**Hardfacing robot cell for drill shafts**

**Who and why**
- State drilling companies' repair workshops rebuild worn journals by hand. Quality varies and welders are scarce.
- They buy by tender, on stated ratings, and keep a machine for fifteen years. Spares must be few and service possible on site.

**Product**
- A six-axis robot arm with a plasma powder welding torch, and a headstock and supports that turn the shaft. 150 cells a year.

**Work**
- Shafts 1.8 m long, 112 to 131 mm thick, 120 kg.
- Reach from 50 mm in front of the chuck jaws to the shaft's free end, torch upright.
- Endless rotation, up to 20 rpm.
- Bead placed within ±0.5 mm.
- Powder grains up to 200 µm.

**Arm**
- Payload 12 kg, centred up to 100 mm in front of the flange and 100 mm off its axis.
- Brakes hold the arm without power; each can be released by hand.

**Must fit**
- Tool flange ISO 9409-1-40-4-M6.
- A 315 mm three-jaw chuck to DIN 6350, as the workshops already use.
- Existing source: 250 A main arc, 20 A pilot arc, ignition pulses up to 10 kV. Its torch conduit is 46 mm thick.
- Water at 4 bar, argon at 1 bar.
- Drive cabinet, 400 V and 24 V, supplied separately, as are screens and light curtains.

**Limits**
- Floor area 3.2 × 1.8 m, apart from the arm's sweep and floor cables.
- 1.5 t without the shaft.
- Shaft centre 600 to 800 mm above the floor, for the loading hoist.

**Environment**
- Arc heat, spatter, metal powder and grinding dust. No fan may draw shop air through a drive.
- Nozzle and electrode are changed with hand tools, torch on the arm.

**Cost**
- Middle of the market. Reliability wins over lowest price.

**Our means**
- A welding-automation builder with machining, plate work, welding, painting and assembly. Regular suppliers of castings, forgings, mouldings, extrusions, gears, heat treatment, electronics and drives.

**Design reasoning**

## Where the arm stands decides its reach

The shaft is long and the arm is not, so I settle the floor plan first. The shaft's centre lies 693 mm above the deck and 715 mm in front of axis 1. The farthest weld is near the jaws, which stand 924 mm to the side: √(924² + 715²) = 1,168 mm from axis 1.

With the torch upright, the wrist centre stands 183 mm behind the tip and 395 mm above it. That is about 210 mm above the shoulder, which a 466 mm pedestal raises. Links of 150, 700 and 600 mm take the wrist out to 150 + √(1,300² − 210²) = 1,433 mm. The jaws are in reach even with the torch pointing back toward the arm (1,168 + 183 = 1,351 mm).

| Choice | Option | Result |
|---|---|---|
| Arm's place | In line with the shaft | Jaws about 1.9 m away; the tip reaches 1.62 m. Fails |
| | **Beside the shaft** | 1.17 m, no travelling axis |
| Wrist motors | In the wrist | Two at 1.5 kg, 0.78 m farther out, add 23 N m on axis 2 and sit over the arc |
| | **Behind the elbow** | Cool and accessible, but needs shafts and belts |
| Axis 2 motor | Pinion straight on the centre wheel | Motor 102 mm from the axis; its 100 mm body cuts into the cable cover, 98 mm in radius |
| | **Through an idler** | Motor low at the front, 255 mm away |
| Weld return | Brush on the faceplate | In spatter and dust |
| | **Rod through the hollow reducer** | Brush enclosed in the headstock, behind the reducer |

## One drive for three heavy axes

Axes 1, 2 and the headstock share one motor, reducer, cable tube and centre wheel, so a workshop stocks one set. The ratio is 36.75 × 82/20 = 150.7. For quick moves between journals I want 175°/s at axes 1 to 3; the main motor then turns at 4,395 rpm, under its 4,500.

Axis 2 has the hardest job. The payload alone, 1.49 m out, takes 12 × 9.81 × 1.49 = 175 N m. With the arm's own mass I estimate 570 N m, still to be tested.

| Axis | Static need, N m | Drive gives, N m |
|---|---|---|
| 2 | about 570 | 5.4 × 150.7 × 0.78 = 635 |
| 3 | 93 from the payload, and less than that again from forearm and wrist | 2.4 × 129.4 × 0.78 = 242 |
| 4 | 12 × 9.81 × 0.193 = 23 | 48 |
| 5 | 23 | 37 |
| 6 | 12 × 9.81 × 0.1 = 12 | 17, held down to spare the mitre gears |
| Headstock | 6, for a shaft 5 mm off centre | 635 |

Axis 1 is vertical and holds no weight. The reducers are rated 980 and 265 N m. I rate the joints 690 and 260, with peaks of 1,900 and 660. Near standstill that asks 690 / (150.7 × 0.78) = 5.9 N m of the main motor, above its 5.4 at full speed, so the suppliers must confirm these figures. The main motor has a large rotor, 58.8 × 68 mm, so it can hold the stretched arm without a fan.

## A wrist without motors

Three 0.5 kW motors sit on one plate behind the elbow. One turns the whole wrist through a 10:1 gearhead and an 18:90 spur pair. The other two drive concentric shafts through 3:1 belts, then 15:1 hypoid sets. Axis 6 also needs a mitre pair.

The price is that turning axis 4 or 5 also turns the axes beyond it, and the controller must correct for that. Shims set each hypoid mesh on its own. Two double-lip seals on hard sleeves guard the tilting joint.

## Keeping 250 A out of the bearings

A 5 mm laminate disc separates faceplate and reducer, and insulating sleeves surround the screws. The current leaves by a 30 mm copper rod inside the 42 mm cable tube, with 6 mm of air all round. The elbow's smaller reducer has a 31 mm tube, which would leave 0.5 mm. A 35 mm² strap bonds the housing to the deck.

## The torch

Water runs round the nozzle's own waist, between two O-rings, and through a loop soldered to the cathode holder. One leg of that loop carries the main arc: 250² × 0.0175 / 5.5 = 200 W per metre, or about 4 W over its 21 mm. Neck and handle are phenolic laminate because of the ignition pulses. The powder bores are 1.5 mm, seven times the largest grain.

Cup and nozzle unscrew. A key through the neck then frees the tungsten, which comes out at the front.

## Supporting the shaft

The chuck holds one end, and a bought pipe stand carries the shaft two thirds of the way along. A steady rolls on two tracks. Its handwheel draws a shoe up a slanted tube end, which squeezes the near track sideways, so locking does not lift the carriage. I estimate 500 N of hold along the track from 5 N m.

The pipe stand only rests on the deck and could be knocked away. Two loose conveyor rollers, 108 mm thick and 120 mm apart, therefore lie in the steady's cradle to catch the shaft. From its lowered place in the model, the cradle is screwed up 28 mm for a 131 mm shaft and 38 mm for a 112 mm one, which leaves 37 mm of thread engaged. It is set in half turns of 2 mm, so the shaft can drop 2 mm at most. This is done before the shaft comes in, as the rollers cannot swing round beneath it, and no shaft is turned until the steady is set and locked.

The deck is 20 mm plate and weighs 676 kg. At 30 mm it would add 338 kg and break the 1.5 t limit. At 20 mm the M16 stand screws still get 17 mm of thread.

## Materials and processes at 150 a year

That volume pays for sand patterns, not for die-casting tools. Castings therefore get draft, mostly about 1.7°, and usually 3 mm of stock on machined faces, or 2 mm on the light covers.

| Pieces | Material | Process |
|---|---|---|
| Base, frame, gearbox cover, lower arm, headstock housing | Ductile iron | Sand cast, milled |
| Elbow housing, forearm, wrist fork, cable, side and rear covers, motor hood | A356 | Sand cast, machined |
| Main and elbow gears | 16MnCr5 | Turned, hobbed, carburised, bores ground |
| Wrist spur gears, lay and roll shafts | 42CrMo4 | Turned; teeth hobbed and induction hardened |
| Hollow and central shafts | Hardened shaft steel | Sawn from ground stock, ends machined |
| Motor plate, wrist adapter and cover, torch bracket | 6061-T6 | Cut or turned, machined |
| Torch head, nozzle, cup, holder | Copper | Turned, drilled |
| Deck, stands, steady | S235 | Cut, welded, painted |

Iron keeps the one-sided lower arm stiff against twist. Structural aluminium starts at the elbow, 0.7 m from axis 2, where each kilogram counts. Pedestal and riser tops are faced and reamed after welding, so weld distortion does not reach the joints.

The main bought parts are seven motors, four hollow reducers, the gearhead, hypoid and mitre gears, belts, bearings, seals, chuck, pipe stand and powder feeder.

## Cables inside, conduit outside

All six arm motors' leads rise through axis 1 in a 36 mm bundle. Eight leads go on through axes 2 and 3 in one of about 21 mm. The 46 mm torch conduit fits neither the 42 nor the 31 mm bore, so it runs outside, along the side of the elbow. A board in the base reads the arm's resolvers; beside it are six guarded brake-release buttons.

## Building and servicing it

1. Anchor the deck; bolt on the pedestal.
2. Join reducer 1, frame and base, and lift them onto the pedestal.
3. Fit motor 1, close the shoulder gearbox, then add motor 2, lower arm and elbow.
4. Add the forearm with its shafts, then belts and wrist motors.
5. Build the wrist at the bench, screw it on, pull in cables, fill with oil.
6. Fit the torch, then riser, headstock and chuck, then steady and pipe stand, and last column and feeder.

Pinions slide onto keyed shafts, so no press force goes through a motor's bearings. The belts are reached through two windows.

The feeder's column is 855 mm tall, so the hopper lids are 1.4 m above the floor and are filled without a step. A column of 1,655 mm would put them at 2.2 m, where someone could fall. At 1.4 m the hoppers stand at the height of the wrist, so the column is at the deck's edge, 1.16 m from axis 1. As posed in the model, the torch swings past up to 1.0 m out, and the hoppers begin at 1.07 m. Stretched farther, the arm can still hit them, so its path past the feeder is to be checked, and the powder flow with it.

## Check against the brief

| Target | Verdict |
|---|---|
| Reach outside the jaws | Met by the arm's links: 1,351 mm needed at worst, 1,433 available. Not shown with the conduit on: its slack must be measured at the jaws and at the shaft's free end, and the conduit lengthened if it falls short |
| Shaft size and 120 kg | Fits chuck, stand and steady; the load on the headstock reducer's bearings is to be confirmed |
| 12 kg payload | To be tested; by calculation axis 2 has about 10% in hand, from which the conduit's weight on the arm has still to be taken |
| 20 rpm, endless | Met: motor at 3,014 rpm |
| Bead ±0.5 mm | To be tested. Spur-gear play on axes 1 to 4 adds up to about 0.5 mm in total at the tip; reducers, hypoids and mitre gears add more. Their makers' figures must be added in before release; if the total passes 1 mm, closer gears or reducers are needed |
| 200 µm powder | To be tested |
| Brakes and hand release | Six buttons release them one by one, with the 24 V on. So that someone pinned by the arm can be freed in a power cut, a 24 V battery pack comes with the cell and hangs on its charger by the cabinet. With the main switch locked off, its plug takes the floor cable's place on the base and feeds the buttons; 1.2 Ah holds a 0.8 A brake open for about an hour. It is one more spare. The arm must be slung or propped first, because axes 2 and 3 drop once their brakes open. Holding is to be tested: axis 2 asks 570 / 150.7 = 3.8 N m of its brake |
| Tool flange | Met: four M6 screws on 40 mm, the 25 mm recess, the 6 mm dowel and the 50 mm outside follow the standard. At 60 mm, only tools that centre in the recess would fit |
| Chuck | Met: 260 mm register and three M16 screws on 286 mm, as DIN 6350 has them for 315 mm |
| 400 V and 24 V from the cabinet | Met: connectors on base and headstock, with poles for 10 and 20 A; a main motor is rated 6 A |
| Arcs, ignition pulses, water, argon | Connections provided; insulation and cooling to be tested |
| Floor area | Met: 3.07 × 1.51 m, with the feeder's drive and the base's power connector |
| 1.5 t | About 1,400 kg by estimate; to be weighed |
| Shaft height | Met: 713 mm |
| No fans; dust, heat, spatter | No drive has a fan; sealing against dust, and the torch and wrist in heat and spatter, to be tested |
| Nozzle and electrode change | Met: the cup unscrews, a 21 mm spanner turns the nozzle, and a hex key frees the tungsten |
| Few spares, fifteen years | One drive set serves three axes; life to be tested, once it is worked out for bearings, gears and belts from the hours a workshop runs. Service on site isn't shown: setting the wrist's shims there has to be tried |
| Cost | Not costed; castings, gears and drives have to be quoted first |

All three of these weak spots stay open, and the second must change before release:

- The wrist axes have no hard stops, only controller limits. Stops must be added, or the cabinet's supplier must show that the limits hold after a fault.
- The conduit must come off before the wrist runs through its full range. While it is on, the controller must keep all six axes within its slack, or they could tear a live lead. This need is missed: how far each axis may go has still to be measured on the first cell, with the conduit on and the source off.
- The oil rooms of axes 3 and 4 drain only with the arm turned over. Each needs a drain at its lowest point, unless the workshops, still to be asked, can work this way.

The model that follows has the full ranges of the axes, not these limits for the conduit. They hold up its release, because someone could be hurt.

design.py (build123d, millimetres) builds the pieces and their assembly, and ends with product, the parts list, where each made piece names the folder of its shop programs. Its other words: bodies: what moves as one, the first standing still; joins: how the copies of a body hold; joints: a tree, each at 0 in the pose drawn; stops: copies that meet at the end of a range; couples: gears, screws, belts and cables; followers: pushed along until they touch; cables: drawn only; order: each copy with the way it comes from, and how far; show: about six seconds of the product at work; stands: false if it is held, hung or bolted down; mounted: what a wall, door or bench holds; pushed: stays until it is moved on; yearly: how many are made in a year; spec: the ratings, loads, sizes and flows of such a product; drives: what moves each axis; tools: tool points with their payload. Part 1 of 6:

FILE: design.py
"""Hardfacing robot: a six-axis arm with a plasma torch on its pedestal, and the headstock and supports of the work."""

import math
from collections import defaultdict, namedtuple
from functools import cache, partial
from typing import NamedTuple

from build123d import *


# ---------------------------------------------------------------- kinds of sizes


class Datum(NamedTuple):
    """A face square to an axis. It looks toward out (1 or -1); a spot on it is the two other coordinates."""

    axis: str
    at: float
    out: int = 1

    def point(self, spot, lift=0):
        place = list(spot[:2])
        place.insert("xyz".index(self.axis), self.at + self.out * lift)
        return Vector(*place)

    def lifted(self, lift):
        return self._replace(at=self.at + self.out * lift)

    def seat(self, spot=(0, 0), lift=0, turn=0):
        return Plane(self.point(spot, lift), self.point(polar(1, turn)) - self.point((0, 0)), self.way).location

    @property
    def way(self):
        return self.point((0, 0), 1) - self.point((0, 0))

    @property
    def back(self):
        return self._replace(out=-self.out)


# An outline is a list of circles (u, v, radius), counter-clockwise, with a band drawn tight round them.
Facing = namedtuple("Facing", "face outline high band", defaults=(6, 0))
Pocket = namedtuple("Pocket", "face outline depth cored fit mouth", defaults=(0, False, 0))  # a seal's seat opens to its mouth in a cone
FineThread = namedtuple("FineThread", "face spots d pitch depth")  # tapped in milled bores
Spigot = namedtuple("Spigot", "face outline high band")  # a band milled down to the face, all round a disc that is left standing
Holes = namedtuple("Holes", "face spots d depth tap thread cbore above sink ream point", defaults=(0, 0, 0, 0, 0, False, 0))
Turned = namedtuple("Turned", "outside inside grooves", defaults=((), ()))
Gear = namedtuple("Gear", "module teeth z0 z1 thinned", defaults=(0.02,))  # thinned: its share of the backlash, in modules
Keyway = namedtuple("Keyway", "width reach")

PITCH = {3: 0.5, 4: 0.7, 5: 0.8, 6: 1, 8: 1.25, 10: 1.5, 12: 1.75, 16: 2, 20: 2.5}
TAP_DRILL = {3: 2.5, 4: 3.3, 5: 4.2, 6: 5, 8: 6.8, 10: 8.5, 12: 10.2, 16: 14, 20: 17.5}
CLEARANCE = {3: 3.4, 4: 4.5, 5: 5.5, 6: 6.6, 8: 9, 10: 11, 12: 13.5, 16: 17.5}
COUNTERBORE = {4: 8, 5: 9.5, 6: 11, 8: 15, 10: 18, 12: 20, 16: 26}
CAP_HEAD = {3: (5.5, 2.5), 4: (7, 3), 5: (8.5, 4), 6: (10, 5), 8: (13, 6), 10: (16, 8), 12: (18, 10), 16: (24, 14)}  # ISO 4762: head, key
SINK = 2.24  # ISO 10642 head, in diameters
DRILL_POINT = 140
LEAD_IN = 0.4
SEAL_LEAD_IN = 30  # degrees
O_RING_LEAD_IN, O_RING_EDGE = 20, 1  # degrees, and the radius where the cone meets the bore; ISO 3601-2
SLIT, CROSS_SLIT = 1, 0.6  # in clamp hubs
STOCK = 3  # on cast faces that are machined
DRAFT = 0.03  # mm a mm
PRESS = 0.03
SLIP = 0.04
DIAMOND_LAND = 1.2  # width of a diamond pin's lands
BEARING_GRIP = 0.01  # k5 journals, N7 seats


class Ring(NamedTuple):
    bore: float
    od: float
    width: float

    @property
    def journal(self):
        return self.bore + BEARING_GRIP

    @property
    def seat(self):
        return self.od - BEARING_GRIP


class Screws(NamedTuple):
    """A pattern of screws across a joint face, which looks toward their heads."""

    face: Datum
    spots: list
    d: int
    length: int
    grip: float
    standard: str = "ISO4762"

    def clearance(self, above=0):
        sink = SINK * self.d + 0.2 if self.standard == "ISO10642" else 0
        return Holes(self.face.lifted(self.grip), self.spots, CLEARANCE[self.d], self.grip + 0.5, cbore=COUNTERBORE[self.d] if above else 0, above=above, sink=sink)

    def spot_faces(self, above):
        return self.clearance(above)._replace(depth=0)

    def from_below(self):
        return self.clearance()._replace(face=self.face.back, depth=self.grip + 8)

    def tapped(self, through=0):
        thread = through + 0.5 if through else math.ceil(self.length - self.grip + 2 * PITCH[self.d])
        return Holes(self.face, self.spots, TAP_DRILL[self.d], thread + math.ceil(3 * PITCH[self.d]), self.d, thread + 2 * PITCH[self.d] * bool(through))


class ClampHub(NamedTuple):
    """A hub from z on, slit on its -x side and cut half free of its body; one cap screw draws it shut."""

    bore: float
    screw: int
    z: float

    @property
    def end(self):
        return self.z + 2 * self.screw

    @property
    def screws(self):
        return Screws(Datum("y", SLIT / 2, -1), [(-self.bore / 2 - 3.7, (self.z + CROSS_SLIT + self.end) / 2)], self.screw, 2 * self.screw + 2, self.screw)


class Cover(NamedTuple):
    """A cast cover: a flange under its screws, and a dome from outline root over its knees to outline end."""

    screws: Screws
    flange: list
    root: list
    end: list
    high: float
    edge: float
    knees: tuple = ()

    @property
    def face(self):
        return self.screws.face

    @property
    def cuts(self):
        return [Facing(self.face.back, grown(self.flange, 3), 6, 45), self.screws.clearance()]


def polar(radius, angle, centre=(0, 0)):
    return (centre[0] + radius * math.cos(math.radians(angle)), centre[1] + radius * math.sin(math.radians(angle)))


def circle_of(count, diameter, start=0, centre=(0, 0)):
    return [polar(diameter / 2, start + 360 * k / count, centre) for k in range(count)]


def disc(diameter, centre=(0, 0)):
    return [(*centre, diameter / 2)]


def oblong(u0, u1, v0, v1, r):
    return [(u0 + r, v0 + r, r), (u1 - r, v0 + r, r), (u1 - r, v1 - r, r), (u0 + r, v1 - r, r)]


def crowned(u0, u1, v0, v1, low, high, mid=0, crown=2):
    """An oblong whose bottom and top stand out at u = mid, where the mould parts."""
    return [(u0 + low, v0 + crown + low, low), (mid, v0 + low, low), (u1 - low, v0 + crown + low, low), (u1 - high, v1 - crown - high, high), (mid, v1 - high, high), (u0 + high, v1 - crown - high, high)]


def grown(outline, by):
    return [(u, v, r + by) for u, v, r in outline]


def grid(us, vs):
    return [(u, v) for u in us for v in vs]


def stepped(start, *lands, bore=False, edge=0.5):
    """The profile (diameter, z) of lands (diameter, z of its end), with a chamfer on each corner that stands out."""
    way, points = (-1 if bore else 1), []
    for k, (d, end) in enumerate(lands):
        first, last = (edge if j in (-1, len(lands)) else min(edge, way * (d - lands[j][0]) / 2) for j in (k - 1, k + 1))
        points += [(d - 2 * way * first, start), (d, start + first)] if first > 0 else [(d, start)]
        points += [(d, end - last), (d - 2 * way * last, end)] if last > 0 else [(d, end)]
        start = end
    return [p for k, p in enumerate(points) if k == 0 or math.dist(p, points[k - 1]) > 1e-6]


def o_ring_lead_in(mouth, bore, z):
    """The profile of a cone that narrows from its mouth at z, and is rounded into the bore."""
    return [(mouth, z), (bore, z + (mouth - bore) / 2 / math.tan(math.radians(O_RING_LEAD_IN)), O_RING_EDGE)]


def tip_diameter(gear):
    return gear.module * (gear.teeth + 2)


def centres(a, b):
    return a.module * (a.teeth + b.teeth) / 2


def bearing_to(a, b):
    return math.degrees(math.atan2(b[1] - a[1], b[0] - a[0]))


def dowel_holes(face, spots, d, depth):
    return Holes(face, spots, d, depth, ream=True)


def key_seat(key, d, z, sunk):
    wide, _, long = key
    return Pocket(Datum("x", d / 2), [(0, z + way * (long - wide) / 2, wide / 2) for way in (-1, 1)], sunk)


def mark(face, spot, d=3):
    """A calibration mark. The two marks of a joint stand in line at its zero, which tells the motor's turn"""
    return Holes(face.lifted(1), [spot], d, 2.5)


def flats(face, across, long, count):
    """Flats at even angles round the end of a turned piece."""
    beside = oblong(across / 2, across / 2 + 13, -13, 13, 6)
    return [Pocket(face, [(*polar(u, angle, polar(v, angle + 90)), r) for u, v, r in beside], long) for angle in range(0, 360, 360 // count)]


def shifted(outline, by):
    return [(u + by[0], v + by[1], r) for u, v, r in outline]


# ---------------------------------------------------------------- skeleton

DECK_T = 20
PEDESTAL_H = 466
SHOULDER = (150, 486.5)  # axis 2: out from axis 1, above the base's foot
LOWER_ARM = 700
FOREARM = 600
FLANGE = 65
POSE = (25.2, 18, 16.3, 24, 50, -79)
RANGES = ((-180, 180), (-95, 155), (-245, 65), (-400, 400), (-120, 120), (-400, 400))
TORCH_ANGLE = 20  # between the torch and axis 6
PAYLOAD_KG = 12

# ---------------------------------------------------------------- bought drives

Motor = namedtuple("Motor", "side flange body length pilot circle screw shaft reach key socket stack")
MAIN_STACK = Ring(60, 92, 68)  # a ten-pole motor with a large rotor, which holds the stretched arm without a fan
MAIN_MOTOR = Motor(100, 10, 108, 150, 80, 115, 8, 19, 34, Keyway(6, 12.3), 22, MAIN_STACK)
ELBOW_MOTOR = Motor(80, 8, 97, 135, 60, 90, 5, 14, 28, Keyway(5, 9.3), 14, Ring(38.4, 67.2, 51))
WRIST_MOTOR = Motor(60, 6, 80, 112, 40, 70, 4, 10, 42, None, 12, Ring(28.8, 50.4, 36))  # ordered with a long plain shaft
PILOT_H = 3
PINION_PLAY = 0.02  # a pinion slides onto its motor's keyed shaft by hand, and the end screw clamps it against the collar
MOTOR_SEALS = {MAIN_MOTOR: Ring(22, 30, 4), ELBOW_MOTOR: Ring(17, 25, 4)}  # each runs on a collar of the shaft, which is the pinion's shoulder too
PIN_D = 3  # ISO 8740 grooved pins

# Hollow cycloidal reducers; z runs from the output face into the unit
Reducer = namedtuple("Reducer", "hub spigot pilot od bore case rim discs cranks planet wheel_z wheel_bore case_screws hub_screws wheel_screws")
MAIN_REDUCER = Reducer(150, 54, 200, 250, 48, (14, 72), (48, 68), (28, 54), 56, 48, 88, 62, (12, 228, 8), (10, 96, 10), (6, 78, 5))
ELBOW_REDUCER = Reducer(110, 40, 136, 170, 35, (8, 48), (26, 38), (19, 37), 38, 28, 62, 44, (12, 154, 6), (8, 72, 8), (6, 58, 4))
ECCENTRIC = 1.3
HUB_DOWEL = (8, 16)  # it clocks the next link on the carrier
PILOT_PLAY = 0.08  # in the milled seats of the reducers
MAIN_RATIO = 36.75
ELBOW_RATIO = 36.5

# ---------------------------------------------------------------- main gears

# Backlash is 0.2 at module 2 and 0.175 at the elbow: the centres may close by 0.24, and pilots and hardening take 0.15 of that
CENTRE_GEAR = Gear(2, 82, 0, 18, 0.05)
MAIN_PINION = Gear(2, 20, 0, 20, 0.05)
ELBOW_GEAR = Gear(1.25, 78, 0, 12, 0.07)
ELBOW_PINION = Gear(1.25, 22, 0, 14, 0.07)
CENTRE_WHEEL = Turned(stepped(0, (tip_diameter(CENTRE_GEAR), CENTRE_GEAR.z1)), stepped(0, (MAIN_REDUCER.wheel_bore, CENTRE_GEAR.z1), bore=True))
CENTRE_WHEEL_SCREWS = Screws(Datum("z", 0), circle_of(*MAIN_REDUCER.wheel_screws[:2]), 5, 20, 12.5)
CENTRE_WHEEL_CUTS = [CENTRE_WHEEL_SCREWS.clearance(6)]
ELBOW_WHEEL = Turned(stepped(0, (tip_diameter(ELBOW_GEAR), ELBOW_GEAR.z1)), stepped(0, (ELBOW_REDUCER.wheel_bore, ELBOW_GEAR.z1), bore=True))
ELBOW_WHEEL_SCREWS = Screws(Datum("z", 0), circle_of(*ELBOW_REDUCER.wheel_screws[:2]), 4, 12, 7)
ELBOW_WHEEL_CUTS = [ELBOW_WHEEL_SCREWS.clearance(6)]
IDLER_BEARING, IDLER_SHANK = Ring(30, 62, 16), 20
IDLER = Turned(CENTRE_WHEEL.outside, stepped(0, (IDLER_BEARING.seat, IDLER_BEARING.width), (56, CENTRE_GEAR.z1), bore=True))
IDLER_PIN = Turned(stepped(-4, (38, 0), (IDLER_BEARING.journal, IDLER_BEARING.width - 0.5), (IDLER_SHANK + PRESS, 38)))


def pinion_blank(gear, motor, length, hub, lands=()):
    """Teeth from z = 0, a hub toward the motor, and a recess down to the shaft's end for the end screw."""
    recess = length + PILOT_H + 1 - motor.reach - 0.5
    mouth = [(motor.shaft + 7, 0), (motor.shaft + 7, recess), (motor.shaft, recess)] if recess > 2 else [(motor.shaft + 1, 0), (motor.shaft, 0.5)]
    return Turned(stepped(0, (tip_diameter(gear), gear.z1), *lands, (hub, length)), [*mouth, (motor.shaft, length - 0.5), (motor.shaft + 1, length)])


SWING_PINION_L, SHOULDER_PINION_L, ELBOW_PINION_L = 98, 30.5, 24.5
MAIN_HUB_D, SWING_BEARING, SWING_BEARING_Z = 34, Ring(35, 55, 10), 36  # the bearing takes the tooth force of the long pinion off its motor
SWING_LANDS = [(39, SWING_BEARING_Z), (SWING_BEARING.journal, SWING_BEARING_Z + SWING_BEARING.width + 1)]
SWING_PINION = pinion_blank(MAIN_PINION, MAIN_MOTOR, SWING_PINION_L, MAIN_HUB_D, SWING_LANDS)._replace(grooves=[(MAIN_HUB_D, MAIN_PINION.z1, SWING_BEARING_Z - 2)])
SHOULDER_PINION = pinion_blank(MAIN_PINION, MAIN_MOTOR, SHOULDER_PINION_L, MAIN_HUB_D)
ELBOW_PINION_BLANK = pinion_blank(ELBOW_PINION, ELBOW_MOTOR, ELBOW_PINION_L, 24)
TUBE_SPIGOT, TUBE_STEP = 8, 1


def cable_tube_blank(reducer, length, bore):
    """Its head centres the next link. Its seat is pressed into the carrier; the thinner seal land passes through untouched."""
    lands = stepped(-TUBE_SPIGOT, (reducer.spigot - SLIP, 3), (reducer.bore + TUBE_STEP + PRESS, reducer.discs[0]), (reducer.bore, length - 3))
    return Turned([*lands[:-2], (reducer.bore, length - 3), (reducer.bore - 2, length)], stepped(-TUBE_SPIGOT, (bore, length), bore=True))


def hub_dowel(reducer, centre=(0, 0)):
    """The dowel that clocks a link stands between two of the hub's screws."""
    count, circle, _ = reducer.hub_screws
    return polar(circle / 2, 180 / count, centre)


def hub_seat(reducer, face, centre=(0, 0), cored=0):
    """The bore for the spigot and the hole for the dowel, in a link's joint face."""
    u, v = hub_dowel(reducer)
    spot = (centre[0] + u, centre[1] + (-v if face.axis == "y" else v))
    return [Pocket(face, disc(reducer.spigot, centre), TUBE_SPIGOT + 1, cored, True), dowel_holes(face, [spot], HUB_DOWEL[0], HUB_DOWEL[1] / 2 + 1)]


MAIN_TUBE, ELBOW_TUBE = cable_tube_blank(MAIN_REDUCER, 126, 42), cable_tube_blank(ELBOW_REDUCER, 88, 31)
MAIN_TUBE_SEAL = Ring(48, 62, 8)
ELBOW_TUBE_SEAL = Ring(35, 47, 7)
SEAL_Z = 112  # from a main reducer's output face

# ---------------------------------------------------------------- base

BASE_FOOT_D, BASE_FOOT_T, BASE_DRUM_D, BASE_H, BASE_WALL = 460, 22, 384, 164, 13
BASE_DECK = (74, 90)
BASE_BOX = oblong(-415, -100, -132, 132, 8)
BASE_BOX_H = 156
BASE_TAB = oblong(200, 240, -36, 36, 8)
BASE_UNDER, BASE_TOP, BASE_REAR = Datum("z", 0, -1), Datum("z", 100), Datum("x", -408, -1)
BASE_WINDOW = oblong(-106, 106, 26, 132, 8)
BASE_SCREWS = Screws(BASE_UNDER.back, circle_of(4, 420, 45), 16, 35, 19)
BASE_DOWELS, BASE_DOWEL = circle_of(2, 420, 90), (10, 20)  # a round pin and a diamond pin, which takes up any error of pitch
SWING_HUB_SCREWS = Screws(BASE_TOP.back, circle_of(*MAIN_REDUCER.hub_screws[:2]), 10, 40, 24)
PANEL_T = 5
PANEL_SCREWS = Screws(BASE_REAR, grid((-112, 0, 112), (17, 141)), 5, 12, PANEL_T)
BASE_CLIP_SCREW = Screws(Datum("z", BASE_DECK[0], -1), [(-125, -28)], 5, 8, 3)
BASE_JIG_CUTS = [PANEL_SCREWS.tapped(), BASE_CLIP_SCREW.tapped(), mark(Datum("x", 187.5), (0, 154))]
# Stop of axis 1: a pin under the frame pushes a cushioned dog to either end of its slot, 2 degrees past half a turn each way
STOP_R, STOP_PIN, STOP_TRAVEL, DOG_FOOT, DOG_SLEEVE = 144, (20, 60), 30, (40, 13), Ring(20, 30, 27)
STOP_PAD, STOP_PAD_TOP, STOP_FLOOR = oblong(-180, -110, -68, 68, 24), Datum("z", 136), Datum("z", 124)
STOP_DOG = Turned(stepped(0, DOG_FOOT, (DOG_SLEEVE.bore, 43), edge=1))
BASE_CUTS = [
    Facing(BASE_UNDER, [(0, 0, 245), (-400, 120, 20), (-400, -120, 20)]),
    SWING_HUB_SCREWS.clearance(4),
    dowel_holes(BASE_UNDER, BASE_DOWELS, BASE_DOWEL[0], 12),
    Facing(BASE_TOP, disc(170)),
    *hub_seat(MAIN_REDUCER, BASE_TOP, cored=44),
    Pocket(STOP_PAD_TOP, [(-STOP_R, y, DOG_FOOT[0] / 2 + 0.15) for y in (-STOP_TRAVEL, STOP_TRAVEL)], STOP_PAD_TOP.at - STOP_FLOOR.at),
    BASE_SCREWS.from_below(),
    BASE_SCREWS.spot_faces(5),
]

# Connector panel and measurement board
PANEL = oblong(-122, 122, 8, 150, 8)
POWER_AT, POWER_CUTOUT = (-53, 78), (60, 35)  # size 10B heavy-duty connector
SIGNAL_AT, SIGNAL_HOLE = (-70, 42), 20
BUTTON_HOLE, SOCKET_DEPTH, SOCKET_H = 16, 22, 18
BUTTONS = grid(range(-75, 76, 30), (118,))
POWER_SCREWS = Screws(BASE_REAR.lifted(PANEL_T), grid((POWER_AT[0] - 41.5, POWER_AT[0] + 41.5), (POWER_AT[1] - 16, POWER_AT[1] + 16)), 4, 8, 4)
BOARD_SIZE, BOARD_T, BOARD_AT, STANDOFF_H = (100, 72), 1.6, (52, 66), 12
BOARD_HOLES = grid((-45, 45), (-31, 31))
BOARD_FACE = BASE_REAR.lifted(PANEL_T - STANDOFF_H).back
BOARD_SCREWS = Screws(BOARD_FACE, [(BOARD_AT[0] + u, BOARD_AT[1] + v) for u, v in BOARD_HOLES], 3, 8, BOARD_T)
RESOLVER_SOCKETS = grid((-26, 0, 26), (-29, 29))
HOST_SOCKET = (-44, 0)
STANDOFF_D = 4.2
EARTH_SCREW = Screws(BASE_REAR.back, [(-22, 38)], 5, 8, 3)
PANEL_CUTS = [POWER_SCREWS.tapped(PANEL_T), EARTH_SCREW.tapped(PANEL_T), Holes(POWER_SCREWS.face, BOARD_SCREWS.spots, STANDOFF_D, PANEL_T + 1)]

# ---------------------------------------------------------------- turning frame and shoulder gearbox

ARM_Y = -120  # the lower arm's joint faces
FRAME_UNDER = Datum("z", BASE_TOP.at + MAIN_REDUCER.rim[1], -1)
FRAME_D, FRAME_WAIST, FRAME_TOP_D, FRAME_TOP, FRAME_WALL = 360, 240, 280, 285, 10
OVAL_R, OVAL_LOW = 184, (SHOULDER[0], 400)
OVAL = [(*OVAL_LOW, OVAL_R), (*SHOULDER, OVAL_R)]
GEARBOX_FACE, GEARBOX_BACK, GEARBOX_LIP = Datum("y", -52, -1), 12, 14
GEARBOX_NECK = [(-12, 280, 20), (120, 240, 30), (120, 400, 30), (-12, 400, 20)]
SWING_MOTOR_AT, SWING_MOTOR_FACE = polar(centres(CENTRE_GEAR, MAIN_PINION), 203), Datum("z", 289)
SWING_SLEEVE, SWING_SEAT = Ring(48, 78, 15), Datum("z", 235)  # the pinion's bearing seat is bored in line with the motor's pilot
SWING_THROAT = Pocket(SWING_MOTOR_FACE.lifted(-4), disc(SWING_BEARING.od + 3, SWING_MOTOR_AT), SWING_MOTOR_FACE.at - 4 - SWING_SEAT.at)
SWING_PAD_X = (SWING_MOTOR_AT[0] - 62, SWING_MOTOR_AT[0] + 55)
SHOULDER_MOTOR_AT, SHOULDER_MOTOR_FACE = (312, 290), Datum("y", 2)
SHOULDER_MOTOR_RECESS = shifted(oblong(-56, 56, -56, 56, 12), SHOULDER_MOTOR_AT)  # a pad in the oil room carries the full wall round it
_span, _near, _far = math.dist(SHOULDER, SHOULDER_MOTOR_AT), centres(CENTRE_GEAR, MAIN_PINION), centres(CENTRE_GEAR, CENTRE_GEAR)
IDLER_AT = polar(_far, bearing_to(SHOULDER, SHOULDER_MOTOR_AT) - math.degrees(math.acos((_span**2 + _far**2 - _near**2) / (2 * _span * _far))), SHOULDER)
IDLER_WEB = disc(40, IDLER_AT) + disc(40, SHOULDER_MOTOR_AT)  # joins the idler's boss to the motor's pad
INNER_BOSSES = Datum("y", ARM_Y + SEAL_Z, -1)
IDLER_SEAT = Datum("y", ARM_Y + MAIN_REDUCER.wheel_z + IDLER_BEARING.width, -1)
CABLE_PORT = (14, 46)
OVAL_SCREW_R = 168
GEARBOX_SCREWS = Screws(GEARBOX_FACE, [polar(OVAL_SCREW_R, a, SHOULDER) for a in (7, 36, 68, 112, 144, 173)] + [polar(OVAL_SCREW_R, -a, OVAL_LOW) for a in (-5, 30, 62, 118, 150, 185)], 8, 35, 22)
GEARBOX_DOWELS = [polar(OVAL_SCREW_R, 90, SHOULDER), polar(OVAL_SCREW_R, -90, OVAL_LOW)]  # a round pin next to axis 2, and a diamond pin
SWING_CASE_SCREWS = Screws(FRAME_UNDER, circle_of(*MAIN_REDUCER.case_screws[:2], 15), 8, 35, 20)
SWING_MOTOR_SCREWS = Screws(SWING_MOTOR_FACE, circle_of(4, MAIN_MOTOR.circle, 45, SWING_MOTOR_AT), 8, 20, MAIN_MOTOR.flange)
SHOULDER_MOTOR_SCREWS = Screws(SHOULDER_MOTOR_FACE, circle_of(4, MAIN_MOTOR.circle, 45, SHOULDER_MOTOR_AT), 8, 20, MAIN_MOTOR.flange)
COVER_WALL, COVER_FLANGE, COVER_STOCK = 4.5, 7, 2
CABLE_COVER_FACE = Datum("y", 14)
CABLE_COVER_ROOT = [(-4, 315, 27), (48, 315, 27), (*SHOULDER, 98)]
CABLE_COVER_FLANGE = [(-4, 316, 29), (48, 316, 29), (*SHOULDER, 114)]
GROMMET_SEATS = [CABLE_COVER_FACE.seat(spot, turn=angle) for spot, angle in (((-12, 363), 156), ((108, 328), -52))]  # for the leads of motors 1 and 2
GROMMET_HOLES = [(8, -4, 7), (4.5, 5, 7)]  # diameter, across, up
FRAME_CLIP_SCREW = Screws(CABLE_COVER_FACE, [(72, 383)], 5, 8, 3)
CABLE_COVER_SCREWS = Screws(CABLE_COVER_FACE, [polar(106, a, SHOULDER) for a in (-35, 25, 85, 145)], 5, 12, COVER_FLANGE, "ISO10642")
PLUG_D = 12
FRAME_PLUGS = Screws(CABLE_COVER_FACE, [(230, 600), (200, 262)], PLUG_D, 10, 0, "collar plug")
SWING_PLUGS = [Screws(face, [spot], 10, 10, -1, "socket plug") for face, spot in ((Datum("z", 282), (-70, 95)), (Datum("y", FRAME_D / 2), (0, 193)))]  # fill and drain
SKIRT_SCREW, SKIRT_SCREW_ANGLES = Screws(Datum("x", FRAME_D / 2), [(0, 198.5)], 4, 6, 0, "ISO7380"), (-39, -31)  # they close the holes for the calibration tool
SKIRT_HOLE = SKIRT_SCREW.tapped()._replace(depth=8.4, thread=7.2, point=118)
FRAME_JIG_CUTS = [*(plug.tapped(12) for plug in SWING_PLUGS), mark(Datum("x", FRAME_D / 2), (0, 174))]
FRAME_CUTS = [
    Facing(FRAME_UNDER, disc(FRAME_D + 8), 14, 90),
    Pocket(FRAME_UNDER, disc(MAIN_REDUCER.pilot + PILOT_PLAY), 19, MAIN_REDUCER.pilot - 2 * STOCK, True),
    Pocket(Datum("z", BASE_TOP.at + SEAL_Z, -1), disc(MAIN_TUBE_SEAL.od), MAIN_TUBE_SEAL.width, 52, True),
    SWING_CASE_SCREWS.tapped(17),
    dowel_holes(FRAME_UNDER, [(STOP_R, 0)], STOP_PIN[0], STOP_PIN[1] / 2),
    Facing(GEARBOX_FACE, grown(OVAL, 1.5), 4, 34),
    Pocket(INNER_BOSSES, disc(MAIN_TUBE_SEAL.od, SHOULDER), MAIN_TUBE_SEAL.width, 52, True),
    Facing(IDLER_SEAT, disc(50, IDLER_AT)),
    dowel_holes(IDLER_SEAT, [IDLER_AT], IDLER_SHANK, 23),
    GEARBOX_SCREWS.tapped(GEARBOX_LIP),
    dowel_holes(GEARBOX_FACE, GEARBOX_DOWELS, 8, 9),
    Facing(CABLE_COVER_FACE, grown(CABLE_COVER_FLANGE, 0.5), 3),
    *[Facing(CABLE_COVER_FACE, disc(34, spot)) for spot in FRAME_PLUGS.spots],
    Facing(SHOULDER_MOTOR_FACE, SHOULDER_MOTOR_RECESS, 11),
    Pocket(SHOULDER_MOTOR_FACE, disc(MAIN_MOTOR.pilot, SHOULDER_MOTOR_AT), 4, 60, True),
    SHOULDER_MOTOR_SCREWS.tapped(12),
    CABLE_COVER_SCREWS.tapped(),
    FRAME_CLIP_SCREW.tapped(),
    FRAME_PLUGS.tapped(14),
    Facing(SWING_MOTOR_FACE, oblong(-168, -42, -112, 32, 11), 12),
    Pocket(SWING_MOTOR_FACE, disc(MAIN_MOTOR.pilot, SWING_MOTOR_AT), 4, 0, True),
    SWING_THROAT,
    Pocket(SWING_SEAT, disc(SWING_BEARING.seat, SWING_MOTOR_AT), SWING_SLEEVE.width + 1, SWING_SLEEVE.bore, True),
    SWING_MOTOR_SCREWS.tapped(),
]

GEARBOX_COVER_RIM, GEARBOX_COVER_HUB = -77, -105
GEARBOX_COVER_CONE = [(*OVAL_LOW, 60), (*SHOULDER, 108)]
SHOULDER_LUGS = [polar(118, a, SHOULDER) for a in (96, 24)]  # the buffer meets them just past the range
SHOULDER_SEAT = Datum("y", ARM_Y + MAIN_REDUCER.rim[0])
SHOULDER_CASE_SCREWS = Screws(SHOULDER_SEAT, circle_of(*MAIN_REDUCER.case_screws[:2], 15, SHOULDER), 8, 35, 20)
GEARBOX_COVER_CUTS = [
    Facing(GEARBOX_FACE.back, grown(OVAL, 3), 6, 45),
    Pocket(SHOULDER_SEAT.lifted(STOCK + 1), disc(MAIN_REDUCER.od + 6, SHOULDER), STOCK + 1, MAIN_REDUCER.pilot - 2 * STOCK),
    Pocket(SHOULDER_SEAT, disc(MAIN_REDUCER.pilot + PILOT_PLAY, SHOULDER), 35, MAIN_REDUCER.pilot - 2 * STOCK - 2, True),
    dowel_holes(GEARBOX_FACE.back, GEARBOX_DOWELS, 8, 10),
    SHOULDER_CASE_SCREWS.tapped(),
    GEARBOX_SCREWS.from_below(),
    GEARBOX_SCREWS.spot_faces(8),
]
CABLE_COVER = Cover(CABLE_COVER_SCREWS, CABLE_COVER_FLANGE, CABLE_COVER_ROOT, grown(CABLE_COVER_ROOT, -4), high=112, edge=18)
GEARBOX_COVER_MARK = mark(Datum("y", GEARBOX_COVER_HUB, -1), (SHOULDER[0] - 104, SHOULDER[1]))
SHOULDER_V_RING = Ring(MAIN_REDUCER.hub, 164, 12)
ELBOW_V_RING = Ring(ELBOW_REDUCER.hub, 134, 7)

# ---------------------------------------------------------------- lower arm; z runs from axis 2 to axis 3

ARM_FACE, ARM_CAP_FACE, ARM_PARTING, ARM_FLOOR, ARM_WALL = Datum("y", ARM_Y), Datum("y", -200, -1), -162, -146, 9
Barrel = namedtuple("Barrel", "z d room cap cap_t circle port")
SHOULDER_BARREL = Barrel(0, 152, 118, 144, 8, 131, 44)
ELBOW_BARREL = Barrel(LOWER_ARM, 128, 94, 123, 5, 109, 32)
BARRELS = (SHOULDER_BARREL, ELBOW_BARREL)
ARM_ROWS = [(20, 66, -196, -124), (150, 68, -207, -124), (280, 65, -207, -127), (415, 58, -199, -126), (550, 52, -194, -124), (680, 50, -195, -124)]  # z, half width, outer and inner y
ARM_BOSSES = [(-209, grid((-46, 46), (292,))), (-201, grid((-40, 40), (442,)))]  # y and spots of the equipment bosses
ARM_BOSS_SCREWS = [Screws(Datum("y", y, -1), spots, 8, 10, 0, "ISO7380") for y, spots in ARM_BOSSES]
SHOULDER_HUB_SCREWS = Screws(ARM_FACE.back, circle_of(*MAIN_REDUCER.hub_screws[:2]), 10, 40, 24)
ELBOW_HUB_SCREWS = Screws(ARM_FACE.back, circle_of(*ELBOW_REDUCER.hub_screws[:2], 0, (0, LOWER_ARM)), 8, 35, 24)
CAP_SCREWS = {b: Screws(ARM_CAP_FACE, circle_of(3, b.circle, 30, (0, b.z)), 4, 12, b.cap_t, "ISO10642") for b in BARRELS}
CAPS = {b: Turned([(b.room + 2.6, -6), (b.room + 3.6, -5.5), (b.room + 3.6, 0), (b.cap, 0), (b.cap, b.cap_t, 1.8), (b.cap - 6, b.cap_t)]) for b in BARRELS}
CAP_CUTS = {b: [CAP_SCREWS[b]._replace(face=Datum("z", 0), spots=circle_of(3, b.circle, 30)).clearance()] for b in BARRELS}
ELBOW_BUFFER_SCREW = Screws(Datum("x", 54), [(-152, 590)], 6, 16, 8)
# Each buffer is a cap on a horn of the casting, which takes the blow from either side; the screw only keeps the cap on
SHOULDER_HORN, ELBOW_HORN, HORN_END = oblong(-11.5, 11.5, -112.4, -68, 3), oblong(17, 57, 563, 617, 4), -110
SHOULDER_BUFFER_SCREW = Screws(Datum("z", -112, -1), [(0, -140)], 8, 20, 6)
ELBOW_BUFFER, ELBOW_BUFFER_X = oblong(-176, -106, 562, 618, 8), (10, 68)  # one cap serves both ends of the range
SHOULDER_BUFFER, SHOULDER_BUFFER_Z = oblong(-16.5, 16.5, -153, -107, 3), (-85, -118)
ARM_CLIP_SPACER = Ring(5.3, 8, 14)  # the harness is clamped in both barrels
ARM_CLIP_SCREWS = Screws(Datum("y", -144, -1), [polar(48, 54), polar(36, -67.5, (0, LOWER_ARM))], 5, 25, ARM_CLIP_SPACER.width + 3)
LOWER_ARM_CUTS = [
    *[Facing(ARM_FACE, disc(b.d + 16, (0, b.z)), high) for b, high in zip(BARRELS, (HORN_END + 1 - ARM_Y, STOCK + 1))],
    *[cut for b, reducer in zip(BARRELS, (MAIN_REDUCER, ELBOW_REDUCER)) for cut in hub_seat(reducer, ARM_FACE, (0, b.z), b.port)],
    ARM_CLIP_SCREWS._replace(grip=0).spot_faces(4),
    *[Facing(ARM_CAP_FACE, disc(b.d + 1, (0, b.z)), 6, 20) for b in BARRELS],
    *[Pocket(ARM_CAP_FACE, disc(b.room + 4, (0, b.z)), 7, b.room) for b in BARRELS],
    *[holes for s in (SHOULDER_HUB_SCREWS, ELBOW_HUB_SCREWS) for holes in (s.from_below(), s.spot_faces(4))],
    *[CAP_SCREWS[b].tapped() for b in BARRELS],
    *[s.tapped()._replace(cbore=24, above=4) for s in ARM_BOSS_SCREWS],
    Facing(ELBOW_BUFFER_SCREW.face, oblong(-186, -100, 556, 624, 10), 27),
    ELBOW_BUFFER_SCREW.tapped(),
]
LOWER_ARM_JIG_CUTS = [SHOULDER_BUFFER_SCREW.tapped(), ARM_CLIP_SCREWS.tapped(), mark(Datum("x", -75, -1), (-125, 0)), mark(Datum("z", LOWER_ARM + 63), (0, -125))]

# ---------------------------------------------------------------- elbow housing and forearm; x runs from axis 3 to the wrist

HOUSING_REAR, HOUSING_FRONT, HOUSING_SIDE, HOUSING_WALL = Datum("x", -112, -1), Datum("x", 150), Datum("y", 97), 7
HOUSING_ROWS = [(-115, -79, 95, -120, 88, 30, 54), (-50, -80, 95, -123, 99, 30, 54), (15, -80, 92, -123, 100, 30, 48), (85, -79, 86, -114, 86, 32, 42), (153, -75, 75, -100, 66, 34, 34)]  # x, y0, y1, z0, z1, corner radii
REAR_OUTLINE, FRONT_OUTLINE = crowned(*HOUSING_ROWS[0][1:]), crowned(*HOUSING_ROWS[-1][1:])
ELBOW_SEAT = Datum("y", ARM_Y + ELBOW_REDUCER.rim[1], -1)
ELBOW_FLOOR = Datum("y", -42, -1)
ELBOW_MOTOR_AT, ELBOW_MOTOR_FACE = (0, -centres(ELBOW_GEAR, ELBOW_PINION)), Datum("y", -30)
ELBOW_CASE_SCREWS = Screws(ELBOW_SEAT, circle_of(*ELBOW_REDUCER.case_screws[:2], 15), 6, 25, 12)
ELBOW_MOTOR_SCREWS = Screws(ELBOW_MOTOR_FACE, circle_of(4, ELBOW_MOTOR.circle, 45, ELBOW_MOTOR_AT), 5, 18, ELBOW_MOTOR.flange)
ELBOW_LUG, ELBOW_LUG_Y = polar(122, 21), -121
REAR_BOSS, REAR_BOSS_Y = disc(28, (-94, 50)), -101
PLUG_PAD, PLUG_PAD_W = [(106, 70, 3), (138, 60, 3), (138, 69.5, 3), (106, 79.5, 3)], 26
SIDE_COVER_FLANGE = oblong(-107, 62, -122, 14, 28)  # its window reaches back to the belts
SIDE_COVER_SCREWS = Screws(HOUSING_SIDE, grid((-100, 55), (-92, -16)), 4, 16, COVER_FLANGE, "ISO10642")
DRIVER_NOTCH = Pocket(HOUSING_SIDE, [(-95, -8.5, 4), (-85, -12, 4)], 22)  # to the clamp screw of the rear pulley
# The lay shaft is hobbed in tooth thicknesses 0.01 apart. The one that leaves 0.02 of play on the dowelled centres is lapped with its wheel and fitted
ROLL_GEAR, LAY_PINION = Gear(1, 90, 6, 24, 0.01), Gear(1, 18, 127, 149.8, 0.01)
LAY_AT = polar(centres(ROLL_GEAR, LAY_PINION), 20)
GEAR_FLOOR, GEAR_FLOOR_T = Datum("x", 110), 16
GEAR_ROOM = [(0, 0, 50), (*LAY_AT, 16)]
LAY_BEARING, LAY_SEAL, SLEEVE_SEAL = Ring(15, 28, 7), Ring(14, 24, 5), Ring(16, 30, 7)
LAY_SEAL_SEAT = Pocket(GEAR_FLOOR.lifted(-LAY_BEARING.width), disc(LAY_SEAL.od, LAY_AT), LAY_SEAL.width + 0.5, 0, True)
GUARD, GUARD_X, GUARD_HOLE = Ring(18, 20, 152), -49.5, 20.1  # a fixed tube keeps the harness off the hollow shaft
HOLLOW_NEEDLES, HOLLOW_LUG = Ring(16, 22, 16), Datum("x", -66, -1)  # takes the pull of the belt
FOREARM_SCREWS = Screws(HOUSING_FRONT, grid((-53, 53), (-72, 45)), 8, 25, 10)
FOREARM_DOWELS = [(-62, -20), (62, -20)]
CLIP_SCREW = Screws(Datum("y", 90), [(-40, 58)], 8, 20, 8)
MOTOR_PLATE_T = 12
PLATE_SCREWS = Screws(HOUSING_REAR, [(-70, -20), (86, -30), (-48, 70), (62, 71), (-52, -108), (68, -108)], 6, 16, 5)
PLATE_DOWELS = [(-70, 10), (86, -60)]  # a round pin and a diamond pin
HOUSING_CUTS = [
    Facing(HOUSING_REAR, grown(REAR_OUTLINE, 4), 6, 30),
    PLATE_SCREWS.tapped(),
    dowel_holes(HOUSING_REAR, PLATE_DOWELS, 6, 9),
    Facing(HOLLOW_LUG, disc(44), 3),
    Pocket(HOLLOW_LUG, disc(HOLLOW_NEEDLES.od), HOLLOW_NEEDLES.width, 0, True),
    Pocket(HOLLOW_LUG.lifted(-HOLLOW_NEEDLES.width), disc(GUARD_HOLE), 5),
    Facing(HOUSING_FRONT, grown(FRONT_OUTLINE, 4)),
    Pocket(HOUSING_FRONT, GEAR_ROOM, HOUSING_FRONT.at - GEAR_FLOOR.at),
    Pocket(GEAR_FLOOR, disc(SLEEVE_SEAL.od), SLEEVE_SEAL.width, 0, True),
    Pocket(GEAR_FLOOR, disc(LAY_BEARING.seat, LAY_AT), LAY_BEARING.width, 0, True),
    LAY_SEAL_SEAT,
    Holes(LAY_SEAL_SEAT.face.lifted(-LAY_SEAL_SEAT.depth), [LAY_AT], 19, 5),
    Pocket(GEAR_FLOOR.lifted(-SLEEVE_SEAL.width), disc(GUARD_HOLE), GEAR_FLOOR_T - SLEEVE_SEAL.width + 1),
    FOREARM_SCREWS.tapped(),
    dowel_holes(HOUSING_FRONT, FOREARM_DOWELS, 6, 9),
    Facing(ELBOW_SEAT, disc(ELBOW_REDUCER.od + 10), 4, 28),
    Pocket(ELBOW_SEAT, disc(ELBOW_REDUCER.pilot + PILOT_PLAY), 12, ELBOW_REDUCER.pilot - 2 * STOCK, True),
    Pocket(ELBOW_FLOOR, disc(ELBOW_TUBE_SEAL.od), ELBOW_TUBE_SEAL.width, 38, True),
    ELBOW_CASE_SCREWS.tapped(),
    Facing(HOUSING_SIDE, grown(SIDE_COVER_FLANGE, 4), 6, 24),
    Facing(ELBOW_MOTOR_FACE, oblong(-44, 44, ELBOW_MOTOR_AT[1] - 44, ELBOW_MOTOR_AT[1] + 44, 14), 4),
    Pocket(ELBOW_MOTOR_FACE, disc(ELBOW_MOTOR.pilot, ELBOW_MOTOR_AT), 4, 34, True),
    ELBOW_MOTOR_SCREWS.tapped(ELBOW_MOTOR_FACE.at - ELBOW_FLOOR.at),
    DRIVER_NOTCH,
    SIDE_COVER_SCREWS.tapped(),
    CLIP_SCREW.tapped()._replace(cbore=32, above=8),
]
ELBOW_PLUGS = [Screws(Datum("z", z), [spot], 10, 10, -4, "socket plug") for z, spot in ((92, (0, -62)), (78.5, (124, -PLUG_PAD_W / 2)))]  # axes 3 and 4; they drain with the arm turned over
HOUSING_JIG_CUTS = [*(plug.tapped()._replace(depth=33) for plug in ELBOW_PLUGS), mark(Datum("z", 88.5), (0, -77))]
SIDE_COVER = Cover(SIDE_COVER_SCREWS, *(grown(SIDE_COVER_FLANGE, by) for by in (-1, -13, -15)), high=20, edge=8)

# The wrist's motors, belts and shafts
MOTOR_PLATE_FACE = HOUSING_REAR.lifted(MOTOR_PLATE_T)
BEND_MOTOR_AT, TURN_MOTOR_AT = (34, -64), (-34, -64)
GEARHEAD_RATIO, GEARHEAD_FLANGE, GEARHEAD_L, GEARHEAD_REACH = 10, 14, 58, 23
GEARHEAD_HUB = ClampHub(WRIST_MOTOR.shaft, 4, 1 - GEARHEAD_FLANGE)
TAIL_BEARING = Ring(10, 26, 8)
CABLE_WINDOW, WINDOW_AT = oblong(-44, 10, 31, 57, 11), (-17, 44)
# Each belt motor sits on a slide. It goes in raised, with its belt slack, and is drawn down to tension it; fingers and a gauge
# reach the belt of axis 5 through the side window, and that of axis 6 through the hand window
SLIDE, SLIDE_T, SLIDE_SLACK, SLIDE_TAKE_UP = [(-25, -29, 6), (25, -29, 6), (25, 24, 6), (21, 40, 7), (-21, 40, 7), (-25, 24, 6)], 4, 4, 1.5
SLIDE_BED, SLIDE_SLOTS = MOTOR_PLATE_FACE.lifted(-SLIDE_T), grid((-21, 21), (39.5,))
SLIDE_RECESS = [(u, v + (SLIDE_SLACK if v > 0 else -SLIDE_TAKE_UP), r + 0.3) for u, v, r in SLIDE]
PULLEY_WINDOW, HAND_WINDOW = oblong(-28, 28, -29.5, 32, 4), oblong(-62, -20, -8, 25, 8)
BELT_MOTOR_SCREWS = Screws(MOTOR_PLATE_FACE, circle_of(4, WRIST_MOTOR.circle, 45), 4, 10, WRIST_MOTOR.flange)
SLIDE_SCREWS = {at: Screws(SLIDE_BED, [(at[0] + u, at[1] + v) for u, v in SLIDE_SLOTS], 5, 12, SLIDE_T) for at in (BEND_MOTOR_AT, TURN_MOTOR_AT)}
SLIDE_CUTS = [BELT_MOTOR_SCREWS.tapped(SLIDE_T)]
ROLL_MOTOR_SCREWS = Screws(MOTOR_PLATE_FACE, circle_of(4, WRIST_MOTOR.circle, 45, LAY_AT), 4, 30, WRIST_MOTOR.flange + GEARHEAD_FLANGE)
REAR_COVER_SCREWS = Screws(MOTOR_PLATE_FACE, [(-20, 74), (36, 74), (-25, -112.5), (40, -112.5)], 4, 16, COVER_FLANGE, "ISO10642")

MOTOR_PLATE_CUTS = [
    Pocket(MOTOR_PLATE_FACE, disc(WRIST_MOTOR.pilot, LAY_AT), MOTOR_PLATE_T + 0.5, 36, True),
    *[Pocket(MOTOR_PLATE_FACE, shifted(SLIDE_RECESS, at), SLIDE_T) for at in SLIDE_SCREWS],
    *[s.tapped(MOTOR_PLATE_T - SLIDE_T) for s in SLIDE_SCREWS.values()],
    Pocket(MOTOR_PLATE_FACE, disc(TAIL_BEARING.seat), TAIL_BEARING.width + 1, TAIL_BEARING.od - 4, True),
    *[s.tapped(MOTOR_PLATE_T) for s in (ROLL_MOTOR_SCREWS, REAR_COVER_SCREWS)],
    PLATE_SCREWS.clearance(8),
    dowel_holes(MOTOR_PLATE_FACE, PLATE_DOWELS, 6, MOTOR_PLATE_T + 1),
]
REAR_COVER_ROOT = oblong(-76, 93, -107, 63, 24)
REAR_COVER_END = [(-44, -76, 26), (62, -76, 26), (62, 33, 26), (-44, 0, 26)]
REAR_COVER = Cover(REAR_COVER_SCREWS, REAR_OUTLINE, REAR_COVER_ROOT, REAR_COVER_END, high=134, edge=14)
BELT_PITCH, BELT_WIDTH, BELT_T, PITCH_LINE = 3, 9, 1.2, 0.38  # GT3 3M
SMALL_PULLEY, LARGE_PULLEY = 20, 60
PULLEY_W = 11
BEND_BELT_X, TURN_BELT_X = -90, -110
# A rigid coupling is clamped on the gearhead's shaft and on the lay shaft. Friction carries the torque without play, and two keys back it up
COUPLING, COUPLING_X, COUPLING_KEYWAY = Ring(12, 29, 45), MOTOR_PLATE_FACE.at + GEARHEAD_L + 1, Keyway(4, 7.8)
COUPLING_SCREWS = Screws(Datum("y", SLIT / 2, -1), grid((-9.7,), (5.5, 16.5, 28.5, 39.5)), 4, 12, 5)
LAY_END, LAY_END_L, LAY_KEY = COUPLING_X + GEARHEAD_REACH, 23, (4, 4, 18)  # DIN 6885
LAY_KEY_SEAT = key_seat(LAY_KEY, COUPLING.bore, LAY_END + LAY_END_L / 2, 2.5)
LAY_SHAFT = Turned(  # a bearing on each side of the pinion; cones lead the seal's lip up to its land
    [*stepped(LAY_END, (COUPLING.bore, 0))[:2], (COUPLING.bore, LAY_END + LAY_END_L), (13, LAY_END + LAY_END_L + 2), (13, 90), (LAY_SEAL.bore, 92), (LAY_SEAL.bore, 102.5)]
    + stepped(102.5, (LAY_BEARING.journal, GEAR_FLOOR.at), (18, LAY_PINION.z0), (tip_diameter(LAY_PINION), LAY_PINION.z1), (LAY_BEARING.journal, HOUSING_FRONT.at + LAY_BEARING.width)),
    (), [(15, GEAR_FLOOR.at + 3, LAY_PINION.z0)],
)
HOLLOW_SHAFT, HOLLOW_SHAFT_X, HOLLOW_END_D = Ring(11, 16, 578), BEND_BELT_X, 15.2
# The pulley's end is thinner than the seals' lips, and a cone leads them up to the shaft
HOLLOW_PROFILE = [(15, 0), (HOLLOW_END_D, 1.5), (HOLLOW_END_D, 21.5), (HOLLOW_SHAFT.od, 23.5), (HOLLOW_SHAFT.od, HOLLOW_SHAFT.width - 1.5), (HOLLOW_SHAFT.od - 0.8, HOLLOW_SHAFT.width)]
CENTRAL_SHAFT_D, CENTRAL_SHAFT_L, CENTRAL_SHAFT_X = 10, 644, -123.5
CENTRAL_PROFILE = [(CENTRAL_SHAFT_D - 0.8, 0), (CENTRAL_SHAFT_D, 1.5), (CENTRAL_SHAFT_D, CENTRAL_SHAFT_L - 1.5), (CENTRAL_SHAFT_D - 0.8, CENTRAL_SHAFT_L)]
SHAFT_BUSH = Ring(10.06, 12, 12)
END_WASHER = Ring(4.3, 14, 2)  # thick and hard, as it spans the bore of a gear
HOLLOW_HUB = ClampHub(HOLLOW_END_D, 5, PULLEY_W)  # holds 18 N m; the peak is 6.7
CENTRAL_HUB, MOTOR_HUB = ClampHub(CENTRAL_SHAFT_D, 4, PULLEY_W), ClampHub(WRIST_MOTOR.shaft, 4, PULLEY_W)  # hold 7 N m; the peak is 2.2
CENTRAL_LIP, CENTRAL_LIP_BORE = 3, 7  # the end screw clamps this lip of the central gear against the shaft's end
CENTRAL_SCREW = Screws(Datum("z", CENTRAL_SHAFT_L), [(0, 0)], 4, 12, CENTRAL_LIP + END_WASHER.width)
CENTRAL_SHAFT_END_CUTS = [CENTRAL_SCREW.tapped()]
HOLLOW_SHAFT_CUTS = [dowel_holes(face, [(0, 0)], SHAFT_BUSH.od, SHAFT_BUSH.width) for face in (Datum("z", 0, -1), Datum("z", HOLLOW_SHAFT.width))]

FOREARM_END, FOREARM_FLANGE_T, FOREARM_WALL = Datum("x", 431), 16, 7
FOREARM_ROWS = [(160, 64, 72, -15), (172, 59, 66, -14), (190, 56, 62, -13), (240, 52, 57, -9), (335, 47, 49, -3), (434, 44, 44, 0)]  # x, half width, half height, z of the middle
FOREARM_BOSS, FOREARM_BOSS_H = disc(18, (-24, 46)), 36
ROLL_BEARING, ROLL_SEAL = Ring(40, 68, 19), Ring(56, 72, 8)
ROLL_BEARING_X = FOREARM_END.at - 10
FOREARM_CUTS = [
    Facing(HOUSING_FRONT.back, grown(FRONT_OUTLINE, 4), 6, 70),
    Pocket(HOUSING_FRONT.back, disc(ROLL_BEARING.seat), ROLL_BEARING.width, 60, True),
    dowel_holes(HOUSING_FRONT.back, FOREARM_DOWELS, 6, 9),
    Pocket(HOUSING_FRONT.back, disc(LAY_BEARING.seat, LAY_AT), LAY_BEARING.width, 0, True),
    Pocket(HOUSING_FRONT.back.lifted(-LAY_BEARING.width), disc(24, LAY_AT), 1),
    FOREARM_SCREWS.from_below(),
    Facing(FOREARM_END, disc(96), 6, 24),
    Pocket(FOREARM_END, disc(ROLL_SEAL.od), ROLL_SEAL.width, 60, True),
    Pocket(FOREARM_END.lifted(-ROLL_SEAL.width), disc(ROLL_BEARING.seat), ROLL_BEARING.width + 2, 60, True),
    FOREARM_SCREWS.spot_faces(10),
]
FOREARM_MARK = mark(Datum("z", 44.2), (426, 0))
ROLL_NUT, ROLL_WHEEL_X, ROLL_HEAD = Ring(35, 52, 8), 122, Datum("z", 436)  # KM7
ROLL_THREAD = (ROLL_NUT.bore, 1.5, 112, 120.5)
ROLL_WHEEL_BORE, ROLL_WHEEL_GRIP, ROLL_WHEEL_L = 36, 0.02, HOUSING_FRONT.at - ROLL_WHEEL_X  # the tight seat carries the torque without play, and the key backs it up
ROLL_KEY, ROLL_KEY_X, ROLL_KEY_SUNK, ROLL_KEYWAY = (10, 8, 25), 137, 5, Keyway(10, 21.3)  # DIN 6885
ROLL_WHEEL = Turned(stepped(0, (54, ROLL_GEAR.z0), (tip_diameter(ROLL_GEAR), ROLL_GEAR.z1), (54, ROLL_WHEEL_L)), stepped(0, (ROLL_WHEEL_BORE, ROLL_WHEEL_L), bore=True))
ROLL_SHAFT = Turned(
    stepped(ROLL_THREAD[2], (ROLL_NUT.bore, ROLL_WHEEL_X + 1), (ROLL_WHEEL_BORE + ROLL_WHEEL_GRIP, 151), (ROLL_BEARING.journal, ROLL_BEARING_X), (49, ROLL_BEARING_X + 1.5), (ROLL_SEAL.bore - SLIP, ROLL_HEAD.at)),
    stepped(ROLL_THREAD[2], (20, ROLL_HEAD.at), bore=True),
    [(32.8, ROLL_THREAD[3], ROLL_WHEEL_X + 1)],
)
ADAPTER_SCREWS = Screws(Datum("z", ROLL_HEAD.at - FOREARM), circle_of(6, 44), 5, 30, 23)
ROLL_SHAFT_CUTS = [key_seat(ROLL_KEY, ROLL_WHEEL_BORE, ROLL_KEY_X, ROLL_KEY_SUNK)]
ROLL_SHAFT_END_CUTS = [ADAPTER_SCREWS._replace(face=ROLL_HEAD).tapped()]

# ---------------------------------------------------------------- wrist; the origin is where axes 4, 5 and 6 meet

WRIST_D, WRIST_JOINT, WRIST_R, WRIST_HALF, SLOT_W, SLOT_END = 120, Datum("x", -118, -1), 51, 64, 22, -36
WRIST_SIDE = Datum("y", -50, -1)
NECK_ROWS = [(-121, 60, 60, 59), (-100, 60, 60, 59), (-70, 56, 52, 42), (-40, 50, 46, 26), (-10, 47, 45, 18)]  # x, half width, half height, corner radius
SCOOP_ANGLE, SCOOP_FROM, SCOOP_D = 120, 52, 68
HYPOID_RATIO, HYPOID_Y = 15, 32
INPUT_GEAR, SLEEVE_GEAR = Gear(1, 35, 4, 13), Gear(1, 35, 19, 28)
HYPOID_Z = -math.sqrt(centres(INPUT_GEAR, INPUT_GEAR) ** 2 - HYPOID_Y**2)
SIDE_SHAFTS = [(-HYPOID_Y, HYPOID_Z), (HYPOID_Y, HYPOID_Z)]
INPUT_GEAR_L, INPUT_KEYWAY = 28, Keyway(3, 6.4)
INPUT_KEY, INPUT_KEY_DEPTH = (3, 3, 20), 1.8  # DIN 6885
INPUT_BLANK = Turned(stepped(0, (16, INPUT_GEAR.z0), (tip_diameter(INPUT_GEAR), INPUT_GEAR.z1), (16, INPUT_GEAR_L)), stepped(0, (CENTRAL_SHAFT_D, INPUT_GEAR_L), bore=True))
CENTRAL_GEAR, CENTRAL_BORE = INPUT_GEAR._replace(z0=1.5, z1=10.5), CENTRAL_SHAFT_D - 0.02  # pressed on as far as its lip: the seat holds 60 N m without play, and the peak is 2.2
CENTRAL_BLANK = Turned(
    stepped(0, (16, CENTRAL_GEAR.z0), (tip_diameter(CENTRAL_GEAR), CENTRAL_GEAR.z1), (18, INPUT_GEAR_L)),
    [(CENTRAL_BORE + 1, 0), *stepped(0.5, (CENTRAL_BORE, INPUT_GEAR_L - CENTRAL_LIP), (CENTRAL_LIP_BORE, INPUT_GEAR_L), bore=True, edge=0)],
)
SLEEVE_BEARING, SLEEVE_BORE, SLEEVE_X = Ring(20, 32, 7), HOLLOW_SHAFT.od - 0.05, -133
CENTRAL_SEAL, CENTRAL_SEAL_Z, ADAPTER_SEAL = Ring(10, 18, 4), 21.5, Ring(16, 28, 7)  # they keep the wrist's oil from running back along the two shafts
SLEEVE_BLANK = Turned(  # the bore is relieved under the journal, which the press fit would swell
    stepped(0, (SLEEVE_BEARING.journal, 8), (23, SLEEVE_GEAR.z0), (tip_diameter(SLEEVE_GEAR), SLEEVE_GEAR.z1)),
    stepped(0, (16.5, 11), (SLEEVE_BORE, CENTRAL_SEAL_Z), (CENTRAL_SEAL.od, SLEEVE_GEAR.z1), bore=True),
)
PINION_BEARING, PINION_NEEDLES, PINION_NEEDLES_X = Ring(10, 26, 12), Ring(14, 20, 12), -60
TILT_BEARING, FLANGE_BEARING, FLANGE_SEAL = Ring(15, 35, 11.75), Ring(20, 37, 9), Ring(20, 26, 4)
MITRE_BEARING = Ring(30, 47, 13)  # two preloaded rows, back to back: tilt housing and bevel shaft are one stiff axle between the tilt bearings
TILT_D, TILT_HALF, TILT_NECK, WHEEL_Y, TRUNNION_Y = 78, 25, 52, 41.5, 46.5
# A seal with an oil lip and a dust lip stands on each side of the slot and runs on a hard sleeve. The fork's bore narrows in
# steps from the cover's side, so the far seal passes the near seat and the slot untouched
NEAR_SEAL, FAR_SEAL, TILT_SEAL_Y, SEAL_MOUTH = Ring(70, 80, 5), Ring(70, 78, 5), 18.5, 0.8
TILT_MOUTH, TILT_BORE, WHEEL_ROOM, TILT_CORE = 81, 78.8, 76.8, 74
WEAR_SLEEVE, WEAR_SLEEVE_Y = Ring(69.4, 70, 6), 18
NEAR_SEAT = Pocket(Datum("y", -TILT_SEAL_Y - NEAR_SEAL.width - SEAL_MOUTH, -1), disc(NEAR_SEAL.od), NEAR_SEAL.width + SEAL_MOUTH, TILT_CORE, True, TILT_MOUTH - 0.2)
FAR_SEAT = Pocket(Datum("y", TILT_SEAL_Y - SEAL_MOUTH, -1), disc(FAR_SEAL.od), FAR_SEAL.width + SEAL_MOUTH, TILT_CORE, True, TILT_BORE - 0.2)
MITRE_GEAR, MITRE_D, MITRE_TOE, MITRE_BACK = Gear(2, 20, 0, 10, 0.006), 40.5, 14, 23  # the tips are turned off at MITRE_D
MITRE_SHIM = Ring(30.1, 35, 0.5)  # it and the flange spacer are picked to leave 0.02 of play in the mesh
FLANGE_BEARING_X = 22
FLANGE_SPACER = Ring(20.2, 23, MITRE_TOE + FLANGE_BEARING_X)
RETAINER_THREAD = (42, 1, 26, 32.5)  # the retainer preloads the flange's two bearings and takes the thrust of the mitre gear; compound locks it
